**Background**
We rent out small assembly and test cells. Customers reprogram them, crash them and send them back, and we refit them for the next job. We need a single-axis linear robot that carries tooling along a cell. It should be middle-priced, at 1,200 a year.

**Goals**
- Stroke 300 mm, speed 250 mm/s, acceleration 5 m/s².
- Payload 30 kg, mounted flat, its centre up to 40 mm above the tool face.
- Thrust at the tool face 340 N continuous, 1,000 N peak.
- Positioning within 0.1 mm over the stroke.
- 5,000 km of travel at continuous thrust.
- No damage from an overrun into either end at full speed, payload and peak thrust.
- Home and two end-limit signals that can be moved along the body with hand tools. A broken wire must read as tripped.
- Regreasing without dismantling.

**Constraints**
- At most 660 mm long with its motor, 100 mm wide and 65 mm high, free cables excepted; at most 4.5 kg.
- It uses our stock servo: 100 W, 200 V, 3,000 rpm, 0.32 N m rated and 0.95 N m peak. The servo is 91 mm long behind its mounting face, with a 40 mm square flange, a 30 mm pilot, four M4 screws on a 46 mm circle and an 8 x 25 mm shaft.
- Cell beds hold it from below by M5 screws in two rows 48 mm apart, at 100 mm pitch.
- Tool plates have four M5 screws on 40 x 68 mm (68 across the travel) and two 3 mm dowels 68 mm apart on the cross centreline. They may be longer than the carriage, so nothing fixed may rise above the tool face.
- Dry indoor use at 5 to 40 °C. Dropped screws must not fall into the drive. The cell's guards keep hands out.
- 24 V for the signals, 0.15 A in all.
- All exposed body metal bonds to the cell's earth.

## Design

**What the payload and the customer do to the carriage**

The payload weighs 294 N. At 5 m/s² it pushes back with 150 N. The worst case is the overrun, where a moving load, a spinning screw and a motor at peak thrust all arrive at a stop together. That case sizes the stops, the guide and the screw's support.

**Getting 340 N from 0.32 N m**

A belt on a 20 mm pulley gives 0.32 / 0.010 = 32 N, so it would need a reducer of more than ten to one. A ball screw does it directly. With a 5 mm lead, 3,000 rpm is 250 mm/s, and thrust is 2π x 0.32 x 0.90 / 0.005 = 362 N, or 1,074 N at peak, with a screw bought at 90% efficiency. One of 85% would give 342 N, and 2 N can't cover the drag of bearings and wipers. A 10 mm lead would halve the thrust. Accelerating the payload takes an estimated 0.26 N m with friction and rotating parts, inside the rated torque.

The screw is a rolled 12 x 5 mm of grade C7, good for about 0.05 mm over 300 mm. Its 9.8 mm root spans 425 mm. It whirls near 15.4 x 5,170 x 0.00245 / 0.425² = 1,080 rad/s, or 10,300 rpm, well above running speed.

**Motor in line, carriage out through the sides**

Folding the motor back beside the carriage adds 40 mm to an 86 mm width and breaks the 100 mm limit. Folding it underneath breaks the height. In line, the whole is 505 + 91 = 596 mm long.

A carriage neck through a top slot would need a sliding strip seal, which lies where customers drop things. I use a rigid cover and let the saddle reach out on both sides, then up into two pads. The opening runs from 27 to 41.5 mm above the underside, and the 11.5 mm thick wings have 1.5 mm above and below. The pads stand at 59 mm. The cover's screw heads sit in spot faces and end at 58.1 mm, so a long tool plate clears them by 0.9 mm.

**One rail under the screw**

Two size 15 rails side by side would widen the channel by another 32 mm block, to 118 mm overall. One rail with an extra long block fits, so it must take the pitching moment alone. The pads are 24 mm above the screw:

- Continuous thrust gives 340 x 0.024 = 8.2 N m, and peak thrust 24 N m.
- The accelerating payload gives 150 x 0.064 = 9.6 N m.

In normal use I allow 12 N m running and 40 N m standing or stopping. The equivalent load at continuous thrust is 294 + 8.2 x 13,600 / 122 = 1,200 N. With a load factor of 1.2, life is 50 x (8,370 / 1,445)³, about 9,700 km.

**Keeping screw, rail and motor on one line**

Two 8 x 22 x 7 mm angular contact bearings in a block at the motor end take thrust both ways. Their seals stand clear of the inner rings, as I estimate 0.015 N m, or 17 N of thrust, for rubbing ones. A retainer clamps their outer rings; a spacer and locknut clamp the inner ones. The tail runs in a 6 x 17 x 6 mm bearing whose outer ring can slide. Over 35 K the aluminium body outgrows the screw by 425 x 11.5e-6 x 35 = 0.17 mm, which draws the ring toward the open mouth of its seat, where it is free to slide. The other way it has 1 mm.

The rail's seat, its shoulder and the bearing block's bed are milled in one set-up. Two dowels place the block and two place each end plate, so the screws only clamp. A jaw coupling rated at 3 N m takes up the remaining offset. Its motor clamp is tightened last, so that no thrust is locked into the motor.

**Stops for a full-speed mistake**

The bumpers are 323 mm of travel apart, which leaves 11.5 mm beyond each end of the stroke. A limit trips 5 mm before its bumpers. At 7 m/s² the drive stops in 0.25² / 14 = 4.5 mm. The 0.5 mm left over gives sensor and drive 2 ms to react at full speed; any later, and the bumpers are touched.

If the drive doesn't stop, a pair of polyurethane bumpers takes the hit. I estimate 4.6 mm of squeeze and 3.2 kN, to be tested. About 1.3 kN of that comes from the payload and 1.9 kN through the screw. The payload's share pitches the guide with 1,300 x 0.064 = 83 N m, against a static rating of 122 N m. At the tail the bumpers push above the plate's screws. Pivoting on its lower edge, the plate loads each upper M3 with about 2.3 kN, against a proof load of 5.03 x 970 = 4.9 kN.

**Signals, cords and earth**

Three slot photosensors sit on brackets clamped in a T-slot along the near side, and a flag on the saddle passes through them. Nothing touches, and no signal cable moves. Each sensor has its own cord with an M8 connector, so it can go anywhere along the slot. It conducts while its beam is clear, so a broken wire reads as tripped. Three sensors draw 3 x 35 = 105 mA.

An M4 terminal on the motor plate takes the earth lead. Serrated washers bite through the anodising to bond both plates and the cover. The painted sensor brackets and flag stand on the same washers, which bond them to the base and the saddle.

**Making 1,200 a year**

Base, cover and saddle have constant sections, so they are aluminium extrusions, and machining is left for seats, holes and reliefs. Cutting the base from solid would turn a 2.1 kg blank into a 0.9 kg part. The same base in steel would add about 1.8 kg and break the mass limit.

The end plates and bearing block are milled from 6061-T6, each with its bore and locating face cut in one set-up. Retainer, spacer and locknut are turned steel. The four bumpers share one mould. Rail, screw, bearings, coupling, sensors and motor are bought.

**Building it and taking it apart**

1. Dowels, slot nuts, brackets and sensors go on the base, then the rail and the loaded bearing block.
2. On the bench, the saddle is bolted to the guide block and the nut to the saddle. The tail bearing goes on the screw.
3. This group slides in from the tail until the screw seats in its bearings.
4. Spacer, locknut and coupling go on from the open motor end. The end plates and motor follow, then the sensor cords, flag and cover.

To change the motor, the fitter must reach the coupling clamp. Through the side opening a 2 mm key has only about 0.3 mm above the wall, so I plan for the tool plate and cover to come off. The saddle must be drawn off the nut before all its guide screws can come out. I accept both to keep the section low.

**Check against the brief**

- Stroke and speed: met, at 300 mm and 250 mm/s.
- Thrust: to be tested. The screw gives 362 N and 1,074 N, and the drag of bearings and wipers comes off that. In continuous thrust 362 - 340 = 22 N is there to cover it. All drag must be measured against those 22 N, and the screw's 90% confirmed. Peak thrust is for standing or stopping, as its 24 N m exceeds the 12 allowed running. Whether the cells also need it on the move is still to be asked of the buyer. If they do, the guide's life must be worked out with that share of the travel at 24 N m.
- Payload and acceleration: met by calculation for a load centred over the carriage, 9.6 N m against 12 allowed. If it sits more than 2.4 / 294 = 8 mm off centre along the travel, the acceleration must come down. The guide's ratings must be confirmed on its data sheet.
- Positioning: missed when warm, and to be tested near 20 °C, where the screw uses about half of the 0.1 mm. The nut's axial play comes on top, and the screw's order must set a limit for it. At 40 °C the screw's growth adds 300 x 11.5e-6 x 20 = 0.07 mm, so there the target can be missed. The control must correct the travel for the screw's temperature, which takes one more sensor, within the 45 mA left on the 24 V. It can't sit on the turning screw, so its place has to be worked out, and how closely it follows the screw's warmth must be tested.
- Life: the guide passes by calculation. The screw turns 10⁹ times in 5,000 km, so it needs a dynamic rating of 340 x 1.2 x 10 = 4.1 kN. That and the thrust bearings' life are to be confirmed.
- Overrun: to be tested. The bumpers' squeeze and the thrust bearings' static rating at 1.9 kN are the open points.
- Signals: met, at 105 mA of the 150 allowed. Two M3 screws free each bracket to slide.
- Greasing: met. The nut's nipple is reached through the far side opening. The guide block has no port, so a 2 mm needle nozzle lays grease in the rail's ball tracks, one from each side, and the carriage is run over it, as is usual for miniature guides without a port. The tracks lie 7.5 mm from the centreline and 13 mm up. At 52° the needle's centre line is 13 + 12.5 x 1.28 = 29 mm up at the wall's inner edge, which ends at 25, and 13 + 19.5 x 1.28 = 38 mm up at the cover's outer edge, which starts at 41.5. The needle needs 1.6 mm each way.
- Size: met, at 596 x 86 x 59 mm over pads and sensors, against 660 x 100 x 65.
- Mass: met on an estimate of 3.7 kg, against 4.5.
- Motor, bed and tool interfaces: met. The motor plate has a 30 mm bore and four M4 threads on a 46 mm circle, and the coupling an 8 mm bore. The base has M5 threads in two rows 48 mm apart, at 100 mm pitch. The pads have four M5 threads on 40 x 68 mm and two 3 mm dowel holes 68 mm apart. Tool plate clearance is only 0.9 mm, so a long plate must not sag by more than that.
- Temperature: the screw's expansion is provided for; running at both limits is to be tested.
- Dropped screws: partly missed. The cover stops a straight fall, but the sides are open, so a bounce or sideways swarf can still enter. Brush strips must close both openings, and part for the wings and the grease needle. Their fixing, wear and drag have to be worked out; the drag comes out of the same 22 N.
- Earth bonding: partly missed. The carriage is joined to the body only through greased balls. The saddle needs a flexible earth lead rated for 5,000 km in full strokes, or 8.3 million out and back. Its path, bend radius and fixings have to be worked out, within the 100 mm width and below the tool face.
- Price: not costed. Bought parts, tooling, machining and assembly have to be priced at 1,200 a year before it can be called middle-priced.

The model that follows doesn't have three things yet: the temperature sensor, the brush strips and the saddle's earth lead. All three hold up its release, the temperature correction too, as a rented cell may run warm from its first day.

design.py (build123d, millimetres) builds the pieces and their assembly, and ends with product, the parts list, where each made piece names the folder of its shop programs. Its other words: bodies: what moves as one, the first standing still; joins: how the copies of a body hold; joints: a tree, each at 0 in the pose drawn; stops: copies that meet at the end of a range; couples: gears, screws, belts and cables; cables: drawn only; order: each copy with the way it comes from, and how far; show: about six seconds of the product at work; stands: false if it is held, hung or bolted down; mounted: what a wall, door or bench holds; carries: the load of its use; yearly: how many are made in a year; spec: the ratings, loads, sizes and flows of such a product; drives: what moves each axis; tools: tool points with their payload; unit: two parts of one bought reducer or screw. Part 1 of 2:

FILE: design.py
"""Single-axis ball screw robot: 58 mm body, 300 mm stroke, 100 W servo motor in line."""
from math import ceil, cos, radians, sin, tan

from build123d import *


# Body. x runs from the motor's flange toward the tail; heights are above the underside.
BODY_L, BODY_W, AXIS_Z = 505, 58, 35
EDGE = 0.3  # broken edges
LEAD_IN = 0.5  # at the mouths of seats
CLEARANCE = {1.6: 1.8, 2.5: 2.9, 3: 3.4, 4: 4.5}  # ISO 273 medium
PITCH = {1.6: 0.35, 2.5: 0.45, 3: 0.5, 4: 0.7, 5: 0.8}
COUNTERBORE = {3: 6, 4: 7.5}
# Cap screws are class 12.9. Screws are set with medium thread locker, except those on serrated washers and those of the sensors and their brackets.
CAP_SCREWS = {"Motor plate screw": (3, 20), "Tail plate screw": (3, 16), "Motor screw": (4, 12), "Rail screw": (3, 10), "Block screw": (4, 45), "Nut screw": (4, 10),
              "Saddle screw": (3, 6), "Retainer screw": (3, 8), "Clamp screw": (2.5, 8), "Wiper screw": (1.6, 10), "Earth screw": (4, 8)}  # ISO 4762: size and length
BUTTON_SCREWS = {"Cover screw": 8, "Flag screw": 6, "Sensor screw": 6, "Bracket screw": 8}  # ISO 7380 M3: length
BOND_WASHER, EARTH_WASHER, WASHER_TEETH = (3.2, 5.5, 0.45), (4.3, 8, 0.5), 12  # serrated, to bite through the anodising: bore, outside, thickness
DOWEL_D, DOWEL_L, DOWEL_IN, DOWEL_HOLE = 3, 10, 6, 5  # ISO 2338: length, depth in the base, depth of the mating hole
DOWEL_PRESS, DOWEL_SLIP = 2.98, 3.02  # reamed
DOWEL_DRILL, DOWEL_DRILL_DEPTH = 2.8, DOWEL_IN + 0.5  # ahead of the reamer, in the base's ends

# End plates: a full-size lip outside, and a core that carries the cover.
MOTOR_PLATE_T, MOTOR_LIP, TAIL_PLATE_T, TAIL_LIP, PLATE_H, PLATE_R, LEDGE_Z = 15, 4, 12, 8, 56, 1, 41
CORE_W, CORE_TOP_W, CORE_DROP, CORE_R = 44, 37, 1, 3.2
PLATE_RELIEF = 0.3  # the lower edge stays clear of the machine's bed
TONGUE_L, TONGUE_W, TONGUE_T = 7, 30, 4  # carries the cover's screws at the tail, clear above the nut
END_HOLE_YS = (-25, 25)
END_SCREWS = [(y, z) for y in END_HOLE_YS for z in (4.5, 23.5)]
END_SCREW_SINK, END_THREAD = 3.8, 10
END_DOWELS = [(y, 10) for y in END_HOLE_YS]  # pressed into each end of the base; they put the plate's bore on the screw's line
SIDE_HOLE_X, SIDE_HOLE_Z = 10, 38  # M3 in the motor plate's near side, for a lead clamp
SIDE_THREAD, TERMINAL_Z, TERMINAL_THREAD = 6, 32, 9  # the body's M4 earth terminal is in its far side

# Base extrusion
BASE_X, BASE_L = MOTOR_PLATE_T, BODY_L - MOTOR_PLATE_T - TAIL_PLATE_T
TAIL_X = BASE_X + BASE_L
WALL_H, WALL_CHAMFER, DIE_R = 27, 2, 0.4
CHANNEL_W, FLOOR_Z, RAIL_Z, RAIL_PLAY = 40, 8.5, 6, 0.5
BED_W, BED_Z, BED_R, BED_L = 41, 8, 5.5, 63  # milled into the motor end with the rail's seat, for the bearing block
DATUM_W, DATUM_H = 59, 3.5  # milled reference strip along each lower edge; it stands proud of the end plates and below the brackets
SLOT_Z, SLOT_OPENING = 17, 3.2  # T-slot for M3 strip nuts
SLOT_LIP, SLOT_H, SLOT_DEPTH = 2, 6, 3.5
MOUNT_PITCH, MOUNT_ROWS, MOUNT_COUNT, MOUNT_THREAD = 100, 48, 4, 10  # blind M5 in the feet of the walls

# Cover extrusion
COVER_W, COVER_Z, SKIRT_Z, COVER_GAP = 54, 57, 41.5, 0.4
COVER_X, COVER_L = MOTOR_LIP + COVER_GAP, BODY_L - MOTOR_LIP - TAIL_LIP - 2 * COVER_GAP
CROWN_W, CROWN_STEP, SHOULDER_DROP, SHOULDER_R = 40, 0.5, 1.8, 2
COVER_T, SKIRT_T = 2, 1.6
COVER_SCREW_XS, COVER_SCREW_PITCH = (9, 490), 20
COVER_SPOT_D, COVER_SPOT_DEPTH = 6.5, 1  # spot faces keep the heads below the pads, so that a long tool plate passes over them
COVER_SCREWS = [(x, side * COVER_SCREW_PITCH / 2) for x in COVER_SCREW_XS for side in (-1, 1)]
CORE_Z = COVER_Z - COVER_T

# Miniature guide, size 15, with the extra long block. Moments allowed on the saddle, pitch about the screw's line, roll and yaw:
# 12, 10 and 10 N m running, 40, 35 and 34 N m standing or stopping. Rated thrust at the pads with the payload gives a life of 9,700 km
RAIL_X, RAIL_L, RAIL_W, RAIL_H, RAIL_PITCH, RAIL_HOLES = 73, 415, 15, 10, 40, 11
RAIL_BORE_D, RAIL_BORE_DEPTH, TRACK_Z, GUIDE_BALL_D = 6.5, 4.5, 7, 3.2
GUIDE_W, GUIDE_H, GUIDE_GAP, GUIDE_L, GUIDE_CAP_L, WIPER_L, GUIDE_HOLES, GUIDE_THREAD = 32, 16, 4, 57.6, 6, 1.2, (40, 25), 4
WIPER_SCREWS, WIPER_THREAD = [(-8, 13), (8, 13)], 4.5
WIPER_X = GUIDE_L / 2 + GUIDE_CAP_L + WIPER_L
SADDLE_Z = RAIL_Z + GUIDE_H

# Saddle
SADDLE_X, SADDLE_L, SADDLE_W, PAD_W, PAD_Z = 123, 60, 78, 10, 59
WING_LOW_Z, WING_TOP_Z, WING_CHAMFER, WING_R = 28.5, 40, 6.5, 3
HUMP_W, HUMP_Z, KEEL_W, SHOULDER_H = 42, 51, 37, 1.5  # the middle, under the cover and in the channel
PAD_HOLE_PITCH, PAD_THREAD, PAD_DOWEL_DEPTH = 20, 10, 6  # the tool's M5 threads and 3 H7 dowel holes
PAD_ROWS = SADDLE_W - PAD_W
SADDLE_SCREW_Z = 25  # the heads lie below the nut's body
NOZZLE_WAY_W, NOZZLE_WAY_Y, NOZZLE_WAY_DEPTH = 14, 24, 3  # in the far wing's end, for a grease nozzle up to 12 across
SADDLE_BORE, BUSH_D, BUSH_BORE, BUSH_L, BUSH_PRESS = 14, 16, 12.5, 8, 0.08
BUSH_BARB_D, BUSH_NOSE_D, BUSH_BARB_L, BUSH_GROOVE_D, BUSH_GROOVE_W = 16.6, 15.6, 1.8, 16.8, 2  # the barb snaps into a groove at the foot of the seat
BUSH_SEAT_DEPTH = BUSH_L + LEAD_IN

# Ball screw 12 x 5 with a flanged nut
SCREW_D, LEAD, SCREW_BALL_D, SCREW_ROOT = 12, 5, 2.6, 9.8
NUT_D, NUT_L, NUT_FLANGE_D, NUT_FLANGE_T, NUT_FLATS, NUT_PCD, NUT_THREAD = 22, 27, 42, 8, 26, 32, 9.2
NUT_SCREW_SINK = 4.2  # the heads lie below the face that meets the bumpers
NUT_HOLES = [(NUT_PCD / 2 * cos(radians(a)), NUT_PCD / 2 * sin(radians(a))) for a in (30, 150, 210, 330)]
NUT_X, NUT_SEAT_DEPTH = SADDLE_X + SADDLE_L / 2, NUT_L + 1
STUB_D, JOURNAL_D, LOCK_PITCH = 6, 8, 1
TAIL_JOURNAL_D = 6.005  # k5, for the 606 bearing
CLIP_GROOVE, CLIP_D, CLIP_T = 4, 9, 0.7  # DIN 6799

# Fixed support
THRUST_BEARING, TAIL_BEARING = (8, 22, 7), (6, 17, 6)  # 708A and 606: bore, outside, width
BEARING_BALLS, BALL_SHARE, RACE_SHOULDER, SEAL_T, SEAL_SINK = 8, 0.14, 0.7, 0.8, 0.2
BLOCK_X, BLOCK_L, BLOCK_W, BLOCK_TOP_Z, BLOCK_SEAT_DEPTH, BLOCK_BORE = 52, 20, 40, 50, 16, 16
BLOCK_SCREWS = [(x, y) for x in (5, 15) for y in (-15.5, 15.5)]
BLOCK_DOWELS = [(BLOCK_L / 2, side * 11.5) for side in (-1, 1)]
BLOCK_SCREW_Z = 46.5
RETAINER_W, RETAINER_D, RETAINER_T, RETAINER_BORE, RETAINER_HOLES, RETAINER_THREAD = 28, 37, 3, 19, 20, 6
RETAINER_GAP = 0.5  # under the flange, so that the spigot clamps the outer rings at any tolerance
SPIGOT_D, SPIGOT_L = THRUST_BEARING[1] - 0.1, BLOCK_SEAT_DEPTH - 2 * THRUST_BEARING[2] + RETAINER_GAP
SPACER_D, SPACER_BORE, SPACER_L = 11.5, 8.03, 4
LOCKNUT_D, LOCKNUT_FLATS, LOCKNUT_L = 18, 14, 6.5
LOCK_PAD_D, LOCK_PAD_L, SET_SCREW_L = 2.4, 1.5, 3
RETAINER_X = BLOCK_X - RETAINER_GAP - RETAINER_T
BEARING_X = RETAINER_X + RETAINER_T + SPIGOT_L
LOCKNUT_X = BEARING_X - SPACER_L - LOCKNUT_L
TAIL_SEAT_DEPTH, TAIL_RELIEF_D, TAIL_RELIEF_DEPTH = 7.5, 12, 10  # the outer ring floats in its seat
TAIL_BEARING_X = TAIL_X + LEAD_IN

# Bumpers, 95 Shore A. A run into a pair at full speed, load and peak thrust squeezes it 4.6 mm with 3.2 kN; the guide block has 7 mm of room
BUMPER_D, BUMPER_L, BUMPER_CORE_D, BUMPER_CORE_L, BUMPER_DRAFT = 13, 15, 4, 12, 1
STEM_D, STEM_L, STEM_BARB_D, STEM_BARB_L, STEM_HOLE, STEM_DEPTH = 6.1, 4, 6.5, 0.8, 6, 4.5
SADDLE_BUMPER_Y, TAIL_BUMPER_Y = 14.5, 15.5

# Backlash-free jaw coupling, size 9, short hubs. The spider has 1 mm to each hub
HUB_D, HUB_L, HUB_GAP, JAW_L, JAW_BORE = 20, 7, 10, 9, 9
SPIDER_L, ARM_W, ARM_PRELOAD, SPIDER_CORE, PIP_D, PIP_H, PIP_PCD = 8, 5, 0.25, 8.4, 1.5, 0.5, 15
SLIT_W, CLAMP_OFFSET, CLAMP_SEAT, CLAMP_NOTCH, CLAMP_THREAD = 1, 6.5, 2.5, 5, 7

# Servo motor, 40 mm frame: 30 mm pilot, four M4 on a 46 mm circle
MOTOR_W, MOTOR_L, MOTOR_FLANGE_T, HOUSING_L, SHIELD_T, FLUTE_END = 40, 91, 6, 62, 5, 52
MOTOR_CORNER, FLUTE_R, REAR_FLUTE_R = 2, 3.8, 2.4
PILOT_D, PILOT_L, MOTOR_PCD, SHAFT_D, SHAFT_L, MOTOR_THREAD = 30, 3, 46, 8, 25, 8
MOTOR_HOLE = MOTOR_PCD / 2 * cos(radians(45))
MOTOR_HOLES = [(y, z) for y in (-MOTOR_HOLE, MOTOR_HOLE) for z in (-MOTOR_HOLE, MOTOR_HOLE)]
CAP_L, CAP_W, CAP_FOOT, CAP_FLAT, CAP_SCALLOP_R, CAP_RECESS_D, CAP_PANEL = MOTOR_L - HOUSING_L - SHIELD_T, 37, 4, 22, 9, 23, (16, 18)
OUTLET_Y, OUTLET_H, OUTLET_X = 27, 15, 7  # the encoder lead's outlet on the cap
BOX_X, BOX_L, BOX_H, BOX_T, BOX_HOOD_L, BOX_HOOD_T = -42, 24, 24, 9, 9, 12  # the power lead's box
LEAD_D, WIRE_D, LOOSE_L = 6, 1.4, 12
STATOR_D, STATOR_BORE, STATOR_X, STATOR_L, WINDING_L, ROTOR_D = 34, 19, -17, 36, 5, 18
FRONT_BEARING, REAR_BEARING, FRONT_WALL = (8, 19, 6), (6, 15, 5), 9  # 698 and 696
REAR_BEARING_X, DISC_X, BOARD_X, CAP_WALL = -65, -74, -80, 2
WINDOW_X, EARTH_X, EARTH_Z = STATOR_X - STATOR_L - WINDING_L / 2, -60, 6  # under the lead box
POLE_PITCH, PLUG_BODY_L, PLUG_NOSE_L, PLUG_RIM = 4.2, 13, 11, 1.4  # Mini-Universal MATE-N-LOK
PLUG_Z = POLE_PITCH + PLUG_RIM / 2
POWER_PLUG, ENCODER_PLUG = (-162, -8, PLUG_Z), (-199, -34, PLUG_Z)

# Slot sensors, their brackets and the flag
FLAG_T, FLAG_W, FLAG_HEAD_H, FLAG_SCREW_Z, FLAG_SCREW_PITCH, BLADE_W, BLADE_Z, FLAG_R = 2, 23, 9, 38.5, 14, 18, 17, 1
FLAG_THREAD = 6
SENSOR_Y, BRACKET_Y = -(SADDLE_W + FLAG_T) / 2 - BOND_WASHER[2], -BODY_W / 2 - BOND_WASHER[2]  # flag and brackets stand on bonding washers
SENSOR_W, SENSOR_BODY_L, SENSOR_BODY_H, SENSOR_TAB_L, SENSOR_TAB_T = 13.6, 17, 7, 12, 3
FORK_L, FORK_H, FORK_GAP, SENSOR_HOLE_X, SENSOR_HOLE_PITCH = 6, 15.5, 5, 8, 7
SENSOR_PLUG_W, SENSOR_PLUG_H, SENSOR_PLUG_L, SENSOR_PLUG_GRIP = 10, 3.5, 4, 0.06
SENSOR_LEAD_D, LEAD_BEND = 1.7, 6  # each sensor has its own free lead, which goes with it along the slot
SOCKET_D, SOCKET_L, SOCKET_TAIL_D, SOCKET_TAIL_L, SOCKET_THREAD_D, SOCKET_THREAD = 10, 24, 5, 8, 8, 7  # moulded M8 connector of IEC 61076-2-104 on that lead
SOCKETS = [(-18, 12, 180), (-18, 24, 180), (BODY_L + 8, -8, 90)]  # where each lies on the machine's bed, and its heading
BRACKET_L, BRACKET_LEG, BRACKET_T, SHELF_Z, BRACKET_HOLES = 30, 18, 3, 7, 20
SLOT_NUT_L, SLOT_NUT_W, SLOT_NUT_T = 29, 5.6, 3
BEAMS = [(113, 1), (148, -1), (444, 1)]  # reverse limit, home, forward limit: x of the beam, and the way the tab points
BRACKET_SCREWS = [(side * BRACKET_HOLES / 2, 0, SLOT_Z - SHELF_Z + BRACKET_T) for side in (-1, 1)]
BRACKET_THREADS = [(side * BRACKET_HOLES / 2, row * SENSOR_HOLE_PITCH / 2 + BRACKET_Y - SENSOR_Y, 0) for side in (-1, 1) for row in (-1, 1)]
BRACKET_XS = [x + way * (SENSOR_HOLE_X - BRACKET_HOLES / 2) for x, way in BEAMS]

STROKE = 300
HOME = BEAMS[1][0] - SADDLE_X - BLADE_W / 2
TRAVEL_MIN = BLOCK_X + BLOCK_L + BUMPER_L - (SADDLE_X - SADDLE_L / 2)
TRAVEL_MAX = TAIL_X - BUMPER_L - (NUT_X + NUT_FLANGE_T)
STROKE_START = (TRAVEL_MIN + TRAVEL_MAX - STROKE) / 2  # 11.5 of overtravel at each end; a limit trips 5 before its bumpers, and the drive stops in 4.5, at 7 m/s2
MOTOR_RPM, RATED_THRUST, PEAK_THRUST, PAYLOAD_KG = 3000, 340, 1000, 30  # 0.32 and 0.95 N m through the lead, at 90%, less drag

RAIL_XS = [RAIL_X + RAIL_L / 2 + (k - (RAIL_HOLES - 1) / 2) * RAIL_PITCH for k in range(RAIL_HOLES)]
MOUNT_HOLES = [(BASE_L / 2 + (k - (MOUNT_COUNT - 1) / 2) * MOUNT_PITCH, side * MOUNT_ROWS / 2) for side in (-1, 1) for k in range(MOUNT_COUNT)]
SCREW_X = SHAFT_L + HUB_GAP
UP = (Align.CENTER, Align.CENTER, Align.MIN)
DOWN = (Align.CENTER, Align.CENTER, Align.MAX)


# ---------------------------------------------------------------- shared features

def corners(u, v):
    """The four corners of a rectangle about the origin."""
    return [(-u / 2, -v / 2), (u / 2, -v / 2), (u / 2, v / 2), (-u / 2, v / 2)]


def mirrored(half):
    """A closed outline from its right half."""
    return half + [(-u, v) for u, v in reversed(half)]


def near(vertices, points):
    """Those of a sketch's vertices that lie at the points or at their mirror images."""
    return [v for v in vertices if any(abs(abs(v.X) - abs(u)) + abs(v.Y - w) < 1e-4 for u, w in points)]


def facing(normal, points):
    """Places on a face, z pointing out of it."""
    return [Plane(p, z_dir=normal).location for p in points]


def drill_depth(size, thread):
    """Full-diameter depth of the tap drill under a blind thread."""
    return thread + 2 * PITCH[size]


def tapped_hole(size, thread):
    """Cutter for a blind metric thread, with its tap drill below."""
    core, depth = (size - PITCH[size]) / 2, drill_depth(size, thread)
    outline = [(0, 0), (size / 2, 0), (size / 2, -thread), (core, -thread), (core, -depth), (0, -depth - 0.6 * core)]
    return Solid.revolve(Face(Wire.make_polygon([(r, 0, z) for r, z in outline])), 360, Axis.Z)


def dowel_hole():
    """Cutter for a blind press seat; the dowel stops where the reamer did, with the drilled hole below."""
    r, core = DOWEL_PRESS / 2, DOWEL_DRILL / 2
    outline = [(0, 0), (r + EDGE, 0), (r, -EDGE), (r, -DOWEL_IN), (core, -DOWEL_IN), (core, -DOWEL_DRILL_DEPTH), (0, -DOWEL_DRILL_DEPTH - 0.6 * core)]
    return Solid.revolve(Face(Wire.make_polygon([(r, 0, z) for r, z in outline])), 360, Axis.Z)


def seat(d, depth, lead_in=LEAD_IN):
    """Cutter for a flat-bottomed seat with a lead-in."""
    outline = [(0, 0), (d / 2 + lead_in, 0), (d / 2, -lead_in), (d / 2, -depth), (0, -depth)]
    return Solid.revolve(Face(Wire.make_polygon([(r, 0, z) for r, z in outline])), 360, Axis.Z)


# ---------------------------------------------------------------- body

def base_section(stock=0.0):
    """The channel; stock is what the die leaves on the underside, the reference strips and the rail seat."""
    side, inner, strip = BODY_W / 2, CHANNEL_W / 2, DATUM_W / 2 + stock
    crest = [(side, WALL_H - WALL_CHAMFER), (side - WALL_CHAMFER, WALL_H), (inner + WALL_CHAMFER, WALL_H), (inner, WALL_H - WALL_CHAMFER)]
    with BuildSketch() as section:
        Polygon(*mirrored([(strip, -stock), (strip, DATUM_H), (side, DATUM_H), *crest, (inner, FLOOR_Z)]), align=None)
        with Locations((0, SLOT_Z)):
            with GridLocations(BODY_W - SLOT_LIP, 0, 2, 1):
                Rectangle(SLOT_LIP, SLOT_OPENING, mode=Mode.SUBTRACT)
            with GridLocations(BODY_W - 2 * SLOT_LIP - SLOT_DEPTH, 0, 2, 1):
                Rectangle(SLOT_DEPTH, SLOT_H, mode=Mode.SUBTRACT)
        fillet([v for v in section.vertices() if v.Y > RAIL_Z], DIE_R)
        with Locations((RAIL_PLAY / 2, RAIL_Z + stock)):  # the near flank is the rail's reference shoulder
            Rectangle(RAIL_W + RAIL_PLAY - 2 * stock, FLOOR_Z, align=(Align.CENTER, Align.MIN), mode=Mode.SUBTRACT)
    return section.sketch


def make_base():
    section = Plane.YZ * base_section()
    with BuildPart() as base:
        extrude(section, BASE_L, dir=(1, 0, 0))
        with BuildSketch(Plane.XY.offset(BED_Z)):
            RectangleRounded(2 * BED_L, BED_W, BED_R)
        extrude(amount=WALL_H, mode=Mode.SUBTRACT)
        with Locations([(x - BASE_X, 0) for x in RAIL_XS]):
            Hole(3 / 2)
        with Locations([(BLOCK_X - BASE_X + x, y) for x, y in BLOCK_SCREWS]):
            Hole(4 / 2)
        with Locations([(BLOCK_X - BASE_X + x, y) for x, y in BLOCK_DOWELS]):
            Hole(DOWEL_PRESS / 2)
        with Locations(facing((0, 0, -1), [(x, y, 0) for x, y in MOUNT_HOLES])):
            add(tapped_hole(5, MOUNT_THREAD), mode=Mode.SUBTRACT)
        for x, way in ((0, -1), (BASE_L, 1)):
            with Locations(facing((way, 0, 0), [(x, y, z) for y, z in END_SCREWS])):
                add(tapped_hole(3, END_THREAD), mode=Mode.SUBTRACT)
            with Locations(facing((way, 0, 0), [(x, y, z) for y, z in END_DOWELS])):
                add(dowel_hole(), mode=Mode.SUBTRACT)
    return base.part


def cover_section():
    side, crown = COVER_W / 2, CROWN_W / 2
    shoulder, armpit = (side, COVER_Z - SHOULDER_DROP), (side - SKIRT_T, COVER_Z - SHOULDER_DROP - SKIRT_T + EDGE)
    with BuildSketch() as section:
        Polygon(*mirrored([(crown - CROWN_STEP, CORE_Z), armpit, (side - SKIRT_T, SKIRT_Z), (side, SKIRT_Z), shoulder,
                           (crown + CROWN_STEP, COVER_Z - CROWN_STEP), (crown, COVER_Z)]), align=None)
        fillet(near(section.vertices(), [shoulder]), SHOULDER_R)
        fillet(near(section.vertices(), [armpit, (side - SKIRT_T, SKIRT_Z), (side, SKIRT_Z)]), 0.6)
    return section.sketch


def make_cover():
    section = Plane.YZ * cover_section()
    with BuildPart() as cover:
        extrude(section, COVER_L, dir=(1, 0, 0))
        with Locations([(x - COVER_X, y, COVER_Z) for x, y in COVER_SCREWS]):
            CounterBoreHole(CLEARANCE[3] / 2, COVER_SPOT_D / 2, COVER_SPOT_DEPTH)
    return cover.part


def plate_outline():
    with BuildSketch() as outline:
        with Locations((0, PLATE_RELIEF)):
            RectangleRounded(BODY_W, PLATE_H - PLATE_RELIEF, PLATE_R, align=(Align.CENTER, Align.MIN))
    return outline.sketch


def plate_rebate():
    """What is cut from an end plate behind its lip, to let the cover over it."""
    root, out = (CORE_W / 2, LEDGE_Z), BODY_W / 2 + 10
    with BuildSketch() as rebate:
        Polygon(*mirrored([(CORE_TOP_W / 2, CORE_Z), (CORE_W / 2, CORE_Z - CORE_DROP), root, (out, LEDGE_Z), (out, PLATE_H + 10)]), align=None)
        fillet(near(rebate.vertices(), [root]), CORE_R)
    return rebate.sketch


def end_plate(thickness, lip):
    """What the two end plates share; the outer face lies at x = 0."""
    outline, rebate = Plane.YZ * plate_outline(), Plane.YZ.offset(lip) * plate_rebate()
    with BuildPart() as plate:
        extrude(outline, thickness, dir=(1, 0, 0))
        chamfer(plate.faces().sort_by(Axis.X)[0].edges(), EDGE)
        extrude(rebate, thickness, dir=(1, 0, 0), mode=Mode.SUBTRACT)
        with Locations(facing((1, 0, 0), [(thickness, y, z) for y, z in END_DOWELS])):
            add(seat(DOWEL_SLIP, DOWEL_HOLE, EDGE), mode=Mode.SUBTRACT)
        with Locations(facing((-1, 0, 0), [(0, y, z) for y, z in END_SCREWS])):
            CounterBoreHole(CLEARANCE[3] / 2, COUNTERBORE[3] / 2, END_SCREW_SINK)
    return plate.part


def make_motor_plate():
    blank = end_plate(MOTOR_PLATE_T, MOTOR_LIP)
    with BuildPart() as plate:
        add(blank)
        with Locations(facing((-1, 0, 0), [(0, 0, AXIS_Z)])):
            add(seat(PILOT_D, MOTOR_PLATE_T), mode=Mode.SUBTRACT)  # 30 H7, for the pilot of a 40 mm servo flange
        with Locations([(x, y, CORE_Z) for x, y in COVER_SCREWS[:2]]):
            Hole(3 / 2, CORE_Z - AXIS_Z)
        with Locations(facing((-1, 0, 0), [(0, y, AXIS_Z + z) for y, z in MOTOR_HOLES])):
            add(tapped_hole(4, MOTOR_THREAD), mode=Mode.SUBTRACT)
        with Locations(facing((0, -1, 0), [(SIDE_HOLE_X, -BODY_W / 2, SIDE_HOLE_Z)])):
            add(tapped_hole(3, SIDE_THREAD), mode=Mode.SUBTRACT)
        with Locations(facing((0, 1, 0), [(MOTOR_PLATE_T / 2, BODY_W / 2, TERMINAL_Z)])):
            add(tapped_hole(4, TERMINAL_THREAD), mode=Mode.SUBTRACT)
    return plate.part


def make_tail_plate():
    blank = end_plate(TAIL_PLATE_T, TAIL_LIP)
    with BuildPart() as plate:
        add(blank)
        with Locations((TAIL_PLATE_T, 0, CORE_Z)):
            Box(TONGUE_L, TONGUE_W, TONGUE_T, align=(Align.MIN, Align.CENTER, Align.MAX))
        with Locations([(BODY_L - x, y, CORE_Z) for x, y in COVER_SCREWS[2:]]):
            Hole(3 / 2, TONGUE_T)
        with Locations(facing((1, 0, 0), [(TAIL_PLATE_T, 0, AXIS_Z)])):
            add(seat(TAIL_BEARING[1], TAIL_SEAT_DEPTH), mode=Mode.SUBTRACT)  # 17 H7, for a 606 bearing
            Hole(TAIL_RELIEF_D / 2, TAIL_RELIEF_DEPTH)
        with Locations(facing((1, 0, 0), [(TAIL_PLATE_T, side * TAIL_BUMPER_Y, AXIS_Z) for side in (-1, 1)])):
            add(seat(STEM_HOLE, STEM_DEPTH, EDGE), mode=Mode.SUBTRACT)
    return plate.part


# ---------------------------------------------------------------- carriage

def saddle_section(stock=0.0):
    """Hump, wings and pads; stock is what the die leaves on the pads and on the guide block's seat."""
    keel, hump, side, top = KEEL_W / 2, HUMP_W / 2, SADDLE_W / 2, PAD_Z + stock
    gutter = [(side - PAD_W, WING_TOP_Z), (hump, WING_TOP_Z)]
    cheek = [(side - WING_CHAMFER, WING_LOW_Z), (side, WING_LOW_Z + WING_CHAMFER)]
    with BuildSketch() as section:
        Polygon(*mirrored([(keel, SADDLE_Z - stock), (keel, WING_LOW_Z), *cheek, (side, top), (side - PAD_W, top), *gutter, (hump, HUMP_Z)]), align=None)
        fillet(near(section.vertices(), gutter + cheek), WING_R)
        fillet(near(section.vertices(), [(keel, WING_LOW_Z), (hump, HUMP_Z)]), 1)
        with Locations((-keel, SADDLE_Z - SHOULDER_H)):  # reference shoulder for the guide block
            Rectangle(keel - GUIDE_W / 2 + stock, SHOULDER_H, align=Align.MIN)
    return section.sketch


def make_saddle():
    section = Plane.YZ.offset(-SADDLE_L / 2) * saddle_section()
    with BuildPart() as saddle:
        extrude(section, SADDLE_L, dir=(1, 0, 0))
        with Locations(facing((1, 0, 0), [(SADDLE_L / 2, 0, AXIS_Z)])):
            add(seat(NUT_D, NUT_SEAT_DEPTH), mode=Mode.SUBTRACT)  # 22 H7, the pilot for the ball nut's body
            Hole(SADDLE_BORE / 2)
        with Locations(facing((-1, 0, 0), [(-SADDLE_L / 2, 0, AXIS_Z)])):
            add(seat(BUSH_D, BUSH_SEAT_DEPTH), mode=Mode.SUBTRACT)
            with Locations((0, 0, -BUSH_SEAT_DEPTH)):
                Cylinder(BUSH_GROOVE_D / 2, BUSH_GROOVE_W, align=UP, mode=Mode.SUBTRACT)
        with Locations(facing((1, 0, 0), [(SADDLE_L / 2, y, AXIS_Z + z) for y, z in NUT_HOLES])):
            add(tapped_hole(4, NUT_THREAD), mode=Mode.SUBTRACT)
        with Locations([(x, y, HUMP_Z) for x, y in corners(*GUIDE_HOLES)]):
            CounterBoreHole(CLEARANCE[3] / 2, COUNTERBORE[3] / 2, HUMP_Z - SADDLE_SCREW_Z)
        with Locations([(x, y, PAD_Z) for x, y in corners(2 * PAD_HOLE_PITCH, PAD_ROWS)]):
            add(tapped_hole(5, PAD_THREAD), mode=Mode.SUBTRACT)
        with Locations([(0, side * PAD_ROWS / 2, PAD_Z) for side in (-1, 1)]):
            add(seat(DOWEL_D, PAD_DOWEL_DEPTH, EDGE), mode=Mode.SUBTRACT)
        with Locations(facing((0, -1, 0), [(side * FLAG_SCREW_PITCH / 2, -SADDLE_W / 2, FLAG_SCREW_Z) for side in (-1, 1)])):
            add(tapped_hole(3, FLAG_THREAD), mode=Mode.SUBTRACT)
        with Locations(facing((-1, 0, 0), [(-SADDLE_L / 2, side * SADDLE_BUMPER_Y, AXIS_Z) for side in (-1, 1)])):
            add(seat(STEM_HOLE, STEM_DEPTH, EDGE), mode=Mode.SUBTRACT)
        with BuildSketch(Plane.YZ.offset(SADDLE_L / 2)):
            SlotCenterPoint((SADDLE_W / 2, AXIS_Z), (NOZZLE_WAY_Y, AXIS_Z), NOZZLE_WAY_W)
        extrude(amount=-NOZZLE_WAY_DEPTH, mode=Mode.SUBTRACT)
    return saddle.part


def make_saddle_bushing():
    """A dust ring that runs clear of the screw; its barbed nose lies at z = 0."""
    with BuildPart() as bushing:
        Cone(BUSH_NOSE_D / 2, BUSH_BARB_D / 2, BUSH_BARB_L, align=UP)
        with Locations((0, 0, BUSH_BARB_L)):
            Cylinder((BUSH_D + BUSH_PRESS) / 2, BUSH_L - BUSH_BARB_L, align=UP)
        Hole(BUSH_BORE / 2)
    return bushing.part


# ---------------------------------------------------------------- fixed support and stops

def block_outline():
    with BuildSketch() as outline:
        with Locations((0, BED_Z)):
            RectangleRounded(BLOCK_W, BLOCK_TOP_Z - BED_Z, LEAD_IN, align=(Align.CENTER, Align.MIN))
    return outline.sketch


def make_bearing_block():
    outline = Plane.YZ * block_outline()
    with BuildPart() as block:
        extrude(outline, BLOCK_L, dir=(1, 0, 0))
        with Locations(facing((-1, 0, 0), [(0, 0, AXIS_Z)])):
            add(seat(THRUST_BEARING[1], BLOCK_SEAT_DEPTH), mode=Mode.SUBTRACT)  # 22 H7, for two 708A bearings
            Hole(BLOCK_BORE / 2)
        with Locations(facing((-1, 0, 0), [(0, y, AXIS_Z + z) for y, z in corners(RETAINER_HOLES, RETAINER_HOLES)])):
            add(tapped_hole(3, RETAINER_THREAD), mode=Mode.SUBTRACT)
        with Locations([(x, y, BLOCK_TOP_Z) for x, y in BLOCK_SCREWS]):
            CounterBoreHole(CLEARANCE[4] / 2, COUNTERBORE[4] / 2, BLOCK_TOP_Z - BLOCK_SCREW_Z)
        with Locations(facing((0, 0, -1), [(x, y, BED_Z) for x, y in BLOCK_DOWELS])):
            add(seat(DOWEL_SLIP, DOWEL_HOLE, EDGE), mode=Mode.SUBTRACT)
    return block.part


def make_bearing_retainer():
    with BuildPart() as retainer:
        with BuildSketch():
            Circle(RETAINER_D / 2)
            Rectangle(RETAINER_W, RETAINER_W, mode=Mode.INTERSECT)
        extrude(amount=RETAINER_T)
        Cylinder(SPIGOT_D / 2, RETAINER_T + SPIGOT_L, align=UP)
        chamfer(retainer.edges().sort_by(Axis.Z)[-1], EDGE)
        Hole(RETAINER_BORE / 2)
        with Locations(corners(RETAINER_HOLES, RETAINER_HOLES)):
            Hole(CLEARANCE[3] / 2)
    return retainer.part


def make_spacer():
    with BuildPart() as spacer:
        Cylinder(SPACER_D / 2, SPACER_L, align=UP)
        Hole(SPACER_BORE / 2)
    return spacer.part


def make_locknut():
    with BuildPart() as nut:
        Cylinder(LOCKNUT_D / 2, LOCKNUT_L, align=UP)
        chamfer(nut.edges().sort_by(Axis.Z)[-1], LEAD_IN)
        Box(LOCKNUT_FLATS, LOCKNUT_FLATS, LOCKNUT_L, align=UP, mode=Mode.INTERSECT)
        Hole(JOURNAL_D / 2)  # M8 x 1
        with Locations(facing((1, 1, 0), [(0, 0, LOCKNUT_L / 2)])):
            Cylinder(3 / 2, LOCKNUT_D, align=UP, mode=Mode.SUBTRACT)
    return nut.part


def make_locking_pad():
    with BuildPart() as pad:
        Cylinder(LOCK_PAD_D / 2, LOCK_PAD_L, align=UP)
    return pad.part


def make_bumper():
    """Its shoulder lies at z = 0, its barbed stem points up, and its nose is cored."""
    slope = tan(radians(BUMPER_DRAFT))
    with BuildPart() as bumper:
        Cone(BUMPER_D / 2 - BUMPER_L * slope, BUMPER_D / 2, BUMPER_L, align=DOWN)
        Cylinder(STEM_D / 2, STEM_L, align=UP)
        with Locations((0, 0, STEM_L - LEAD_IN - STEM_BARB_L)):
            Cone(STEM_BARB_D / 2, STEM_D / 2, STEM_BARB_L, align=UP)
        fillet(bumper.edges().sort_by(Axis.Z)[0], 1)
        chamfer(bumper.edges().sort_by(Axis.Z)[-1], EDGE)
        with Locations((0, 0, -BUMPER_L)):
            Cone(BUMPER_CORE_D / 2, BUMPER_CORE_D / 2 - BUMPER_CORE_L * slope, BUMPER_CORE_L, align=UP, mode=Mode.SUBTRACT)
    return bumper.part


# ---------------------------------------------------------------- bought: coupling

def coupling_hub(bore):
    """A slit clamp hub with two jaws; its back lies at z = 0."""
    with BuildPart() as hub:
        Cylinder(HUB_D / 2, HUB_L, align=UP)
        with BuildSketch(Plane.XY.offset(HUB_L)):
            with PolarLocations(ARM_W / 2 / sin(radians(45)), 2, start_angle=90):
                Polygon((0, 0), (HUB_D, -HUB_D), (HUB_D, HUB_D), align=None)
            Circle(HUB_D / 2, mode=Mode.INTERSECT)
            Circle(JAW_BORE / 2, mode=Mode.SUBTRACT)
        extrude(amount=JAW_L)
        with Locations(facing((0, 0, -1), [(0, 0, 0)])):
            add(seat(bore, HUB_L, EDGE), mode=Mode.SUBTRACT)
        Box(HUB_D, SLIT_W, HUB_L, align=(Align.MAX, Align.CENTER, Align.MIN), mode=Mode.SUBTRACT)
        with BuildSketch(Plane.XZ.offset(-CLAMP_SEAT)):
            with Locations((-CLAMP_OFFSET - HUB_D / 4, HUB_L / 2)):
                SlotCenterToCenter(HUB_D / 2, CLAMP_NOTCH)
        extrude(amount=-HUB_D, mode=Mode.SUBTRACT)
        with Locations(facing((0, 1, 0), [(-CLAMP_OFFSET, 0, HUB_L / 2)])):
            Cylinder(CLEARANCE[2.5] / 2, HUB_D, align=UP, mode=Mode.SUBTRACT)
            Cylinder(2.5 / 2, HUB_D, align=DOWN, mode=Mode.SUBTRACT)
    return hub.part


def make_motor_hub():
    return coupling_hub(SHAFT_D)


def make_screw_hub():
    return coupling_hub(STUB_D)


def make_spider():
    with BuildPart() as spider:
        with BuildSketch():
            for angle in (0, 90):
                Rectangle(HUB_D, ARM_W + ARM_PRELOAD, rotation=angle)
            Circle(HUB_D / 2 - EDGE, mode=Mode.INTERSECT)
            Circle(SPIDER_CORE / 2)
            Circle(ARM_W / 2, mode=Mode.SUBTRACT)
        extrude(amount=SPIDER_L / 2, both=True, taper=2)  # crowned, so that the jaws slide on
        with PolarLocations(PIP_PCD / 2, 4):
            Cylinder(PIP_D / 2, SPIDER_L + 2 * PIP_H)
    return spider.part


# ---------------------------------------------------------------- limit and home sensors

def flag_outline():
    """The flat blank, about the middle between its screws."""
    with BuildSketch() as outline:
        Rectangle(FLAG_W, FLAG_HEAD_H)
        Rectangle(BLADE_W, FLAG_SCREW_Z - BLADE_Z, align=(Align.CENTER, Align.MAX))
        fillet(outline.vertices(), FLAG_R)
        with GridLocations(FLAG_SCREW_PITCH, 0, 2, 1):
            Circle(CLEARANCE[3] / 2, mode=Mode.SUBTRACT)
    return outline.sketch


def make_sensor_flag():
    outline = flag_outline()
    with BuildPart() as flag:
        extrude(outline, FLAG_T)
    return flag.part


def make_sensor_bracket():
    """Bright square-edged angle with its heel on the x axis; four threads take the sensor either way round."""
    with BuildPart() as bracket:
        with BuildSketch(Plane.YZ):
            Rectangle(BRACKET_LEG, BRACKET_T, align=Align.MIN)
            Rectangle(BRACKET_T, BRACKET_LEG, align=Align.MIN)
        extrude(amount=BRACKET_L / 2, both=True)
        with Locations(facing((0, -1, 0), BRACKET_SCREWS)):
            Hole(CLEARANCE[3] / 2)
        with Locations(BRACKET_THREADS):
            Hole(3 / 2)
    return bracket.part


def make_slot_nut():
    with BuildPart() as nut:
        with BuildSketch():
            RectangleRounded(SLOT_NUT_L, SLOT_NUT_W, SLOT_NUT_T / 2)
        extrude(amount=SLOT_NUT_T)
        with GridLocations(BRACKET_HOLES, 0, 2, 1):
            Hole(3 / 2)
    return nut.part


def sensor_plug_section(grip=0.0):
    """Two cut corners key it."""
    with BuildSketch() as section:
        with Locations((0, SENSOR_BODY_H / 2)):
            Rectangle(SENSOR_PLUG_W + grip, SENSOR_PLUG_H + grip)
        chamfer(section.vertices().group_by(Axis.Y)[-1], 1)
    return section.sketch


def make_photosensor():
    """The beam crosses the fork at x = 0; the four-pin socket opens toward -x."""
    socket = Plane.YZ.offset(-SENSOR_BODY_L) * sensor_plug_section()
    with BuildPart() as sensor:
        Box(SENSOR_BODY_L, SENSOR_W, SENSOR_BODY_H, align=(Align.MAX, Align.CENTER, Align.MIN))
        Box(SENSOR_TAB_L, SENSOR_W, SENSOR_TAB_T, align=(Align.MIN, Align.CENTER, Align.MIN))
        Box(FORK_L, SENSOR_W, FORK_H, align=UP)
        with Locations((0, 0, SENSOR_BODY_H)):
            Box(FORK_L, FORK_GAP, FORK_H, align=UP, mode=Mode.SUBTRACT)
        chamfer(sensor.edges().group_by(Axis.Z)[-1], LEAD_IN)
        with Locations([(SENSOR_HOLE_X, side * SENSOR_HOLE_PITCH / 2) for side in (-1, 1)]):
            Hole(CLEARANCE[3] / 2)
        extrude(socket, SENSOR_PLUG_L, dir=(1, 0, 0), mode=Mode.SUBTRACT)
    return sensor.part


def make_sensor_plug():
    section = Plane.YZ * sensor_plug_section(SENSOR_PLUG_GRIP)
    with BuildPart() as housing:
        extrude(section, SENSOR_PLUG_L, both=True)
    return housing.part


# ---------------------------------------------------------------- bought: guide and ball screw

def make_guide_rail():
    with BuildPart() as rail:
        with BuildSketch(Plane.YZ) as section:
            Rectangle(RAIL_W, RAIL_H, align=(Align.CENTER, Align.MIN))
            chamfer(section.vertices(), LEAD_IN)
            with Locations((-RAIL_W / 2, TRACK_Z), (RAIL_W / 2, TRACK_Z)):
                Circle(GUIDE_BALL_D / 2 + 0.03, mode=Mode.SUBTRACT)
        extrude(amount=RAIL_L)
        with Locations([(x - RAIL_X, 0, RAIL_H) for x in RAIL_XS]):
            CounterBoreHole(CLEARANCE[3] / 2, RAIL_BORE_D / 2, RAIL_BORE_DEPTH)
    return rail.part


def guide_slice(length, inset, gap, holes=()):
    """A length of the block's section over the rail, with the loaded ball rows drawn as beads."""
    with BuildPart() as piece:
        with BuildSketch(Plane.YZ) as section:
            with Locations((0, GUIDE_GAP)):
                Rectangle(GUIDE_W - 2 * inset, GUIDE_H - GUIDE_GAP - inset, align=(Align.CENTER, Align.MIN))
            chamfer(section.vertices(), LEAD_IN)
            Rectangle(RAIL_W + 2 * gap, 2 * (RAIL_H + gap), mode=Mode.SUBTRACT)
            with Locations((-RAIL_W / 2, TRACK_Z), (RAIL_W / 2, TRACK_Z)):
                Circle(GUIDE_BALL_D / 2)
            for hole in holes:
                with Locations(hole):
                    Circle(CLEARANCE[1.6] / 2, mode=Mode.SUBTRACT)
        extrude(amount=length / 2, both=True)
    return piece.part


def make_guide_block():
    body = guide_slice(GUIDE_L, 0, 0.3)
    with BuildPart() as block:
        add(body)
        with Locations([(x, y, GUIDE_H) for x, y in corners(*GUIDE_HOLES)]):
            Hole(3 / 2, GUIDE_THREAD)
        with Locations(facing((1, 0, 0), [(0, side * (RAIL_W + GUIDE_W) / 4, TRACK_Z) for side in (-1, 1)])):
            Hole(GUIDE_BALL_D / 2 + 0.1)  # ball returns
        for way in (-1, 1):
            with Locations(facing((way, 0, 0), [(way * GUIDE_L / 2, y, z) for y, z in WIPER_SCREWS])):
                Hole(1.6 / 2, WIPER_THREAD)
    return block.part


def make_guide_end_cap():
    return guide_slice(GUIDE_CAP_L, 0.4, 0.3, WIPER_SCREWS)


def make_guide_wiper():
    return guide_slice(WIPER_L, 0.6, 0.05, WIPER_SCREWS)


def make_ball_screw():
    """Along z from the coupling's end: stub, locknut thread, journal, ball track, tail journal with its clip groove."""
    shoulder, tail = BLOCK_X + BLOCK_SEAT_DEPTH - SCREW_X, TAIL_BEARING_X - SCREW_X
    groove = tail + TAIL_BEARING[2]
    steps = [(STUB_D, 0, HUB_L), (JOURNAL_D, HUB_L, shoulder), (SCREW_D, shoulder, tail), (TAIL_JOURNAL_D, tail, groove),
             (CLIP_GROOVE, groove, groove + CLIP_T + 0.05), (TAIL_BEARING[0], groove + CLIP_T + 0.05, groove + 2.5)]
    track_r, run_out = (SCREW_ROOT + SCREW_BALL_D) / 2, 8
    turns = ceil((tail + SCREW_BALL_D / 2 - shoulder - run_out) / LEAD)  # the track runs out through the tail's shoulder, where the nut is wound on
    with BuildPart() as turn:
        with BuildLine() as path:
            Helix(LEAD, LEAD, track_r)
        with BuildSketch(Plane.XZ):
            with Locations((track_r, 0)):
                Circle(SCREW_BALL_D / 2)
        sweep(path=path.line, is_frenet=True)
    with BuildPart() as screw:
        for d, start, end in steps:
            with Locations((0, 0, start)):
                Cylinder(d / 2, end - start, rotation=(0, 0, 90), align=UP)
        ends = screw.edges().filter_by(GeomType.CIRCLE).sort_by(Axis.Z)
        chamfer([ends[0], ends[-1]], LEAD_IN)
        with Locations([(0, 0, shoulder + run_out + k * LEAD) for k in range(turns)]):
            add(turn.part, mode=Mode.SUBTRACT)
    return screw.part


def make_ball_nut():
    """The flange's seating face lies at x = 0."""
    with BuildPart() as nut:
        with BuildSketch(Plane.YZ):
            Circle(NUT_D / 2 - 0.01)  # g6
        extrude(amount=-NUT_L)
        chamfer(nut.edges().sort_by(Axis.X)[0], LEAD_IN)
        with BuildSketch(Plane.YZ):
            Circle(NUT_FLANGE_D / 2)
            Rectangle(NUT_FLANGE_D, NUT_FLATS, mode=Mode.INTERSECT)
        extrude(amount=NUT_FLANGE_T)
        with Locations(facing((1, 0, 0), [(NUT_FLANGE_T, y, z) for y, z in NUT_HOLES])):
            CounterBoreHole(CLEARANCE[4] / 2, COUNTERBORE[4] / 2, NUT_SCREW_SINK)
        with Locations(Plane.YZ):
            Hole(SCREW_D / 2 + 0.05)
        with Locations(facing((0, 1, 0), [(NUT_FLANGE_T / 2, NUT_FLANGE_D / 2, 0)])):
            Hole(3 / 2, 5)  # grease port
            Hole(0.75, NUT_FLANGE_D / 2)
    return nut.part


def make_grease_nipple():
    with BuildPart() as nipple:
        with BuildSketch():
            RegularPolygon(2.5, 6, major_radius=False)
        extrude(amount=2)
        Cylinder(3 / 2, 8)
        with Locations((0, 0, 4.5)):
            Sphere(2)
        Hole(0.5)
    return nipple.part


# ---------------------------------------------------------------- bought: servo motor

def motor_section(flute_r):
    """The square frame with a flute at each corner, on the lines of the flange screws."""
    with BuildSketch() as section:
        Rectangle(MOTOR_W, MOTOR_W)
        with Locations(corners(*[2 * (MOTOR_HOLE - flute_r) + MOTOR_W / 2] * 2)):
            RectangleRounded(MOTOR_W / 2, MOTOR_W / 2, flute_r, mode=Mode.SUBTRACT)
        fillet([v for v in section.vertices() if max(abs(v.X), abs(v.Y)) > MOTOR_W / 2 - 0.01], 1)
    return section.sketch


def make_motor_housing():
    """The flange's face lies at x = 0."""
    front, rear = Plane.YZ * motor_section(FLUTE_R), Plane.YZ.offset(-FLUTE_END) * motor_section(REAR_FLUTE_R)
    with BuildPart() as housing:
        with BuildSketch(Plane.YZ):
            Circle(PILOT_D / 2 - 0.01)  # h7
        extrude(amount=PILOT_L)
        chamfer(housing.edges().sort_by(Axis.X)[-1], LEAD_IN)
        with BuildSketch(Plane.YZ) as flange:
            Rectangle(MOTOR_W, MOTOR_W)
            chamfer(flange.vertices(), MOTOR_CORNER)
            with Locations(MOTOR_HOLES):
                Circle(CLEARANCE[4] / 2, mode=Mode.SUBTRACT)
        extrude(amount=-MOTOR_FLANGE_T)
        extrude(front, FLUTE_END, dir=(-1, 0, 0))
        extrude(rear, HOUSING_L - FLUTE_END, dir=(-1, 0, 0))
        with Locations(facing((-1, 0, 0), [(-HOUSING_L, 0, 0)])):
            Hole(STATOR_D / 2, HOUSING_L - FRONT_WALL)
            Hole(FRONT_BEARING[1] / 2, HOUSING_L - FRONT_WALL + FRONT_BEARING[2])
            Hole(FRONT_BEARING[1] / 2 - 2, HOUSING_L - FRONT_WALL + FRONT_BEARING[2] + 1)
            Hole(SHAFT_D / 2 + 0.3)
        with Locations(facing((0, -1, 0), [(WINDOW_X, -MOTOR_W / 2, 0)])):
            Hole(LEAD_D / 2, MOTOR_W / 4)  # the winding's ends pass into the lead box
        with Locations(facing((0, -1, 0), [(EARTH_X, -MOTOR_W / 2, EARTH_Z)])):
            Hole(2.5 / 2, 3)
    return housing.part


def make_motor_shield():
    """The face on the housing lies at x = 0."""
    section = Plane.YZ * motor_section(REAR_FLUTE_R)
    spigot = REAR_BEARING_X + REAR_BEARING[2] + HOUSING_L
    with BuildPart() as shield:
        extrude(section, SHIELD_T, dir=(-1, 0, 0))
        chamfer(shield.faces().sort_by(Axis.X)[-1].edges(), EDGE)
        with Locations(Plane.YZ):
            Cylinder(STATOR_D / 2, spigot, align=UP)
        with Locations(Plane.YZ.offset(spigot)):
            CounterBoreHole(REAR_BEARING[1] / 2 - 1.5, REAR_BEARING[1] / 2, REAR_BEARING[2])
        with Locations(facing((-1, 0, 0), [(-SHIELD_T, 0, side * 13.5) for side in (-1, 1)])):
            Cylinder(1.5, -BOARD_X - HOUSING_L - SHIELD_T, align=UP)  # posts for the encoder's board
    return shield.part


def make_encoder_cap():
    """The open end lies at x = 0."""
    foot = Plane.YZ * motor_section(REAR_FLUTE_R)
    with BuildPart() as cap:
        with BuildSketch(Plane.YZ) as section:
            Rectangle(CAP_W, CAP_W)
            with Locations(corners(*[CAP_FLAT + 2 * CAP_SCALLOP_R] * 2)):
                Circle(CAP_SCALLOP_R, mode=Mode.SUBTRACT)
            fillet(section.vertices(), 2)
        extrude(amount=-CAP_L)
        fillet(cap.faces().sort_by(Axis.X)[0].edges(), 1.5)
        extrude(foot, CAP_FOOT, dir=(-1, 0, 0))
        with BuildSketch() as outlet:
            Polygon((0, -CAP_FLAT / 2), (2 - CAP_L, -CAP_FLAT / 2), (2 - CAP_L, 1 - CAP_W / 2), (-2 * OUTLET_X, -OUTLET_Y), (0, -OUTLET_Y), align=None)
            fillet(outlet.vertices().group_by(Axis.Y)[0], 2)
        extrude(amount=OUTLET_H / 2, both=True)
        with Locations(Plane.YZ):
            Hole(STATOR_D / 2, CAP_L - CAP_WALL)
        with Locations(Plane.YZ.offset(-CAP_L)):
            Hole(CAP_RECESS_D / 2, EDGE)
        with Locations((-(CAP_L + CAP_FOOT) / 2, 0, CAP_W / 2)):
            Box(*CAP_PANEL, EDGE, align=DOWN, mode=Mode.SUBTRACT)
        with Locations(facing((0, -1, 0), [(-OUTLET_X, -OUTLET_Y, 0)])):
            Hole(LEAD_D / 2 + 0.1, OUTLET_Y / 2)
    return cap.part


def make_lead_box():
    """Its front end lies at x = 0, and its open side on the motor at y = 0."""
    with BuildPart() as box:
        with BuildSketch():
            Rectangle(BOX_L, BOX_T, align=Align.MAX)
            Rectangle(BOX_HOOD_L, BOX_HOOD_T, align=Align.MAX)
        extrude(amount=BOX_H / 2, both=True)
        chamfer([e for e in box.edges().filter_by(Axis.X) if e.center().Y < -1], 2)
        with Locations((-CAP_WALL, 0, 0)):
            Box(BOX_L - 2 * CAP_WALL, BOX_T - 1.5, BOX_H - 3 * CAP_WALL, align=(Align.MAX, Align.MAX, Align.CENTER), mode=Mode.SUBTRACT)
        with Locations(facing((1, 0, 0), [(0, -BOX_T / 2, 0)])):
            Hole(LEAD_D / 2 + 0.1, BOX_HOOD_L)
    return box.part


def make_earth_stud():
    """Screw, lock washer and ring lug."""
    with BuildPart() as stud:
        Cylinder(2.5 / 2, 2.5, align=DOWN)
        Cylinder(2.5, 1.2, align=UP)
        Cylinder(2.2, 3, align=UP)
        Box(7, 2.4, 2.4, align=(Align.MIN, Align.CENTER, Align.MIN))
    return stud.part


def make_motor_stator():
    """Twelve-slot laminations with the end turns of the winding, along z."""
    with BuildPart() as stator:
        with BuildSketch():
            Circle(STATOR_D / 2)
            Circle(STATOR_BORE / 2, mode=Mode.SUBTRACT)
            with PolarLocations(STATOR_BORE / 2, 12):
                Rectangle(3, 1.2, mode=Mode.SUBTRACT)
        extrude(amount=STATOR_L)
        with BuildSketch(Plane.XZ):
            with Locations([((STATOR_D + STATOR_BORE) / 4 + 0.5, z) for z in (0, STATOR_L)]):
                RectangleRounded(4.5, 2 * WINDING_L, 2)
        revolve(axis=Axis.Z)
    return stator.part

def make_motor_rotor():
    """Shaft and magnets along z, with the flange's face at z = 0."""
    steps = [(REAR_BEARING[0], DISC_X - 1, REAR_BEARING_X + REAR_BEARING[2]), (SHAFT_D, REAR_BEARING_X + REAR_BEARING[2], SHAFT_L),
             (ROTOR_D, STATOR_X - STATOR_L, STATOR_X), (SHAFT_D + 2, STATOR_X, -FRONT_WALL)]
    with BuildPart() as rotor:
        for d, start, end in steps:
            with Locations((0, 0, start)):
                Cylinder(d / 2, end - start, align=UP)
        chamfer(rotor.edges().sort_by(Axis.Z)[-1], LEAD_IN)
    return rotor.part


def make_encoder_disc():
    with BuildPart() as disc:
        Cylinder(11, 1, align=DOWN)
        Cylinder(5, 5, align=UP)
        Hole(REAR_BEARING[0] / 2)
    return disc.part


def make_encoder_board():
    """The round board with its read head, its processor and the header for the lead."""
    with BuildPart() as board:
        Cylinder(STATOR_D / 2 - 1, 1.6, align=DOWN)
        with Locations((0, 8.5)):
            Box(6, 5, 4, align=UP)
        with Locations((0, -13.5)):
            Box(9, 3, 9, align=UP)
        with Locations((0, 0, -1.6)):
            Box(9, 9, 1.4, align=DOWN)
    return board.part


def plug(columns):
    """A latching nylon plug with two rows of poles; the wires enter at x = 0."""
    with BuildPart() as housing:
        with BuildSketch(Plane.YZ):
            RectangleRounded(columns * POLE_PITCH + PLUG_RIM, 2 * PLUG_Z, 0.6)
        extrude(amount=-PLUG_BODY_L)
        with BuildSketch(Plane.YZ.offset(-PLUG_BODY_L)) as noses:
            with GridLocations(POLE_PITCH, POLE_PITCH, columns, 2):
                Rectangle(3.5, 3.5)
            chamfer(noses.vertices().group_by(Axis.Y)[0], 0.8)  # keys
            with GridLocations(POLE_PITCH, POLE_PITCH, columns, 2):
                Circle(1.1, mode=Mode.SUBTRACT)
        extrude(amount=-PLUG_NOSE_L)
        with BuildSketch(Plane.XZ):
            with Locations((-PLUG_BODY_L, PLUG_Z)):
                Polygon((1, 0), (4, 0), (4, 1.5), (10, 2), (10, 3), (-7, 2.5), (-8, 0.5), (-5, 0.5), (-5, 1.5), (1, 1.5), align=None)
        extrude(amount=2, both=True)
    return housing.part


def make_sensor_socket():
    """Three-pole cable connector along x; the lead enters its strain relief at x = 0."""
    with BuildPart() as socket:
        with Locations(Plane.YZ):
            Cone(SOCKET_TAIL_D / 2, SOCKET_THREAD_D / 2, SOCKET_TAIL_L, align=UP)
        with Locations(Plane.YZ.offset(SOCKET_TAIL_L)):
            Cylinder(SOCKET_D / 2, SOCKET_L - SOCKET_TAIL_L, align=UP)
        with BuildSketch(Plane.YZ.offset(SOCKET_L)):
            Circle(SOCKET_THREAD_D / 2)
            Circle(3, mode=Mode.SUBTRACT)
            with PolarLocations(1.7, 3, angular_range=270):
                Circle(0.5)
        extrude(amount=SOCKET_THREAD)
    return socket.part


def make_power_plug():
    return plug(2)


def make_encoder_plug():
    return plug(3)


# ---------------------------------------------------------------- bought: bearings and fasteners

def inner_ring(bore, outside, width):
    pitch_r, ball_r = (bore + outside) / 4, (outside - bore) * BALL_SHARE
    with BuildPart() as ring:
        Cylinder(pitch_r - RACE_SHOULDER * ball_r, width, align=UP)
        Hole(bore / 2)
        with Locations((0, 0, width / 2)):
            Torus(pitch_r, ball_r + 0.03, mode=Mode.SUBTRACT)
    return ring.part


def outer_ring(bore, outside, width):
    """With the balls and their cage."""
    pitch_r, ball_r = (bore + outside) / 4, (outside - bore) * BALL_SHARE
    with BuildPart() as ring:
        Cylinder(outside / 2, width, align=UP)
        chamfer(ring.edges().filter_by(GeomType.CIRCLE), EDGE)
        Hole(pitch_r + RACE_SHOULDER * ball_r)
        with BuildSketch(Plane.XZ):
            with Locations((pitch_r, width / 2)):
                Rectangle(ball_r / 2, ball_r)
        revolve(axis=Axis.Z)
        with Locations((0, 0, width / 2)):
            with PolarLocations(pitch_r, BEARING_BALLS, start_angle=180 / BEARING_BALLS):
                Sphere(ball_r)
    return ring.part


def make_thrust_bearing_seal():
    """The rubber seal between the two rings, one in each face."""
    bore, outside, _ = THRUST_BEARING
    pitch_r, half_gap = (bore + outside) / 4, RACE_SHOULDER * (outside - bore) * BALL_SHARE
    with BuildPart() as seal:
        Cylinder(pitch_r + half_gap, SEAL_T)
        Hole(pitch_r - half_gap + 0.1)  # clear of the inner ring, so that it doesn't rub
    return seal.part


def shielded_ring(bore, outside, width):
    """The outer ring of a bearing whose shields hide the balls."""
    pitch_r, ball_r = (bore + outside) / 4, (outside - bore) * BALL_SHARE
    with BuildPart() as ring:
        Cylinder(outside / 2, width, align=UP)
        chamfer(ring.edges().filter_by(GeomType.CIRCLE), EDGE)
        Hole(pitch_r - RACE_SHOULDER * ball_r + 0.04)
        with Locations((0, 0, 0), (0, 0, width)):
            Cylinder(pitch_r + ball_r, 2 * EDGE, mode=Mode.SUBTRACT)
    return ring.part


def cap_screw(size, length):
    """ISO 4762."""
    head, key = {1.6: (3, 1.5), 2.5: (4.5, 2), 3: (5.5, 2.5), 4: (7, 3)}[size]
    with BuildPart() as screw:
        Cylinder(head / 2, size, align=UP)
        Cylinder(size / 2, length, align=DOWN)
        rims = screw.edges().filter_by(GeomType.CIRCLE).sort_by(Axis.Z)
        chamfer([rims[0], rims[-1]], size / 10)
        with BuildSketch(Plane.XY.offset(size)):
            RegularPolygon(key / 2, 6, major_radius=False)
        extrude(amount=-0.55 * size, mode=Mode.SUBTRACT)
    return screw.part


def button_screw(length):
    """ISO 7380, M3."""
    with BuildPart() as screw:
        with BuildSketch(Plane.XZ):
            with BuildLine():
                Polyline((1.2, 1.65), (0, 1.65), (0, -length), (1.2, -length), (1.5, EDGE - length), (1.5, 0), (2.85, 0), (2.85, 0.25))
                RadiusArc((2.85, 0.25), (1.2, 1.65), -3)
            make_face()
        revolve(axis=Axis.Z)
        with BuildSketch(Plane.XY.offset(1.65)):
            RegularPolygon(1, 6, major_radius=False)
        extrude(amount=-1.1, mode=Mode.SUBTRACT)
    return screw.part


def make_set_screw():
    """ISO 4026, M3."""
    with BuildPart() as screw:
        Cylinder(3 / 2, SET_SCREW_L, align=DOWN)
        chamfer(screw.edges().sort_by(Axis.Z)[0], EDGE)
        with BuildSketch():
            RegularPolygon(0.75, 6, major_radius=False)
        extrude(amount=-1.2, mode=Mode.SUBTRACT)
    return screw.part
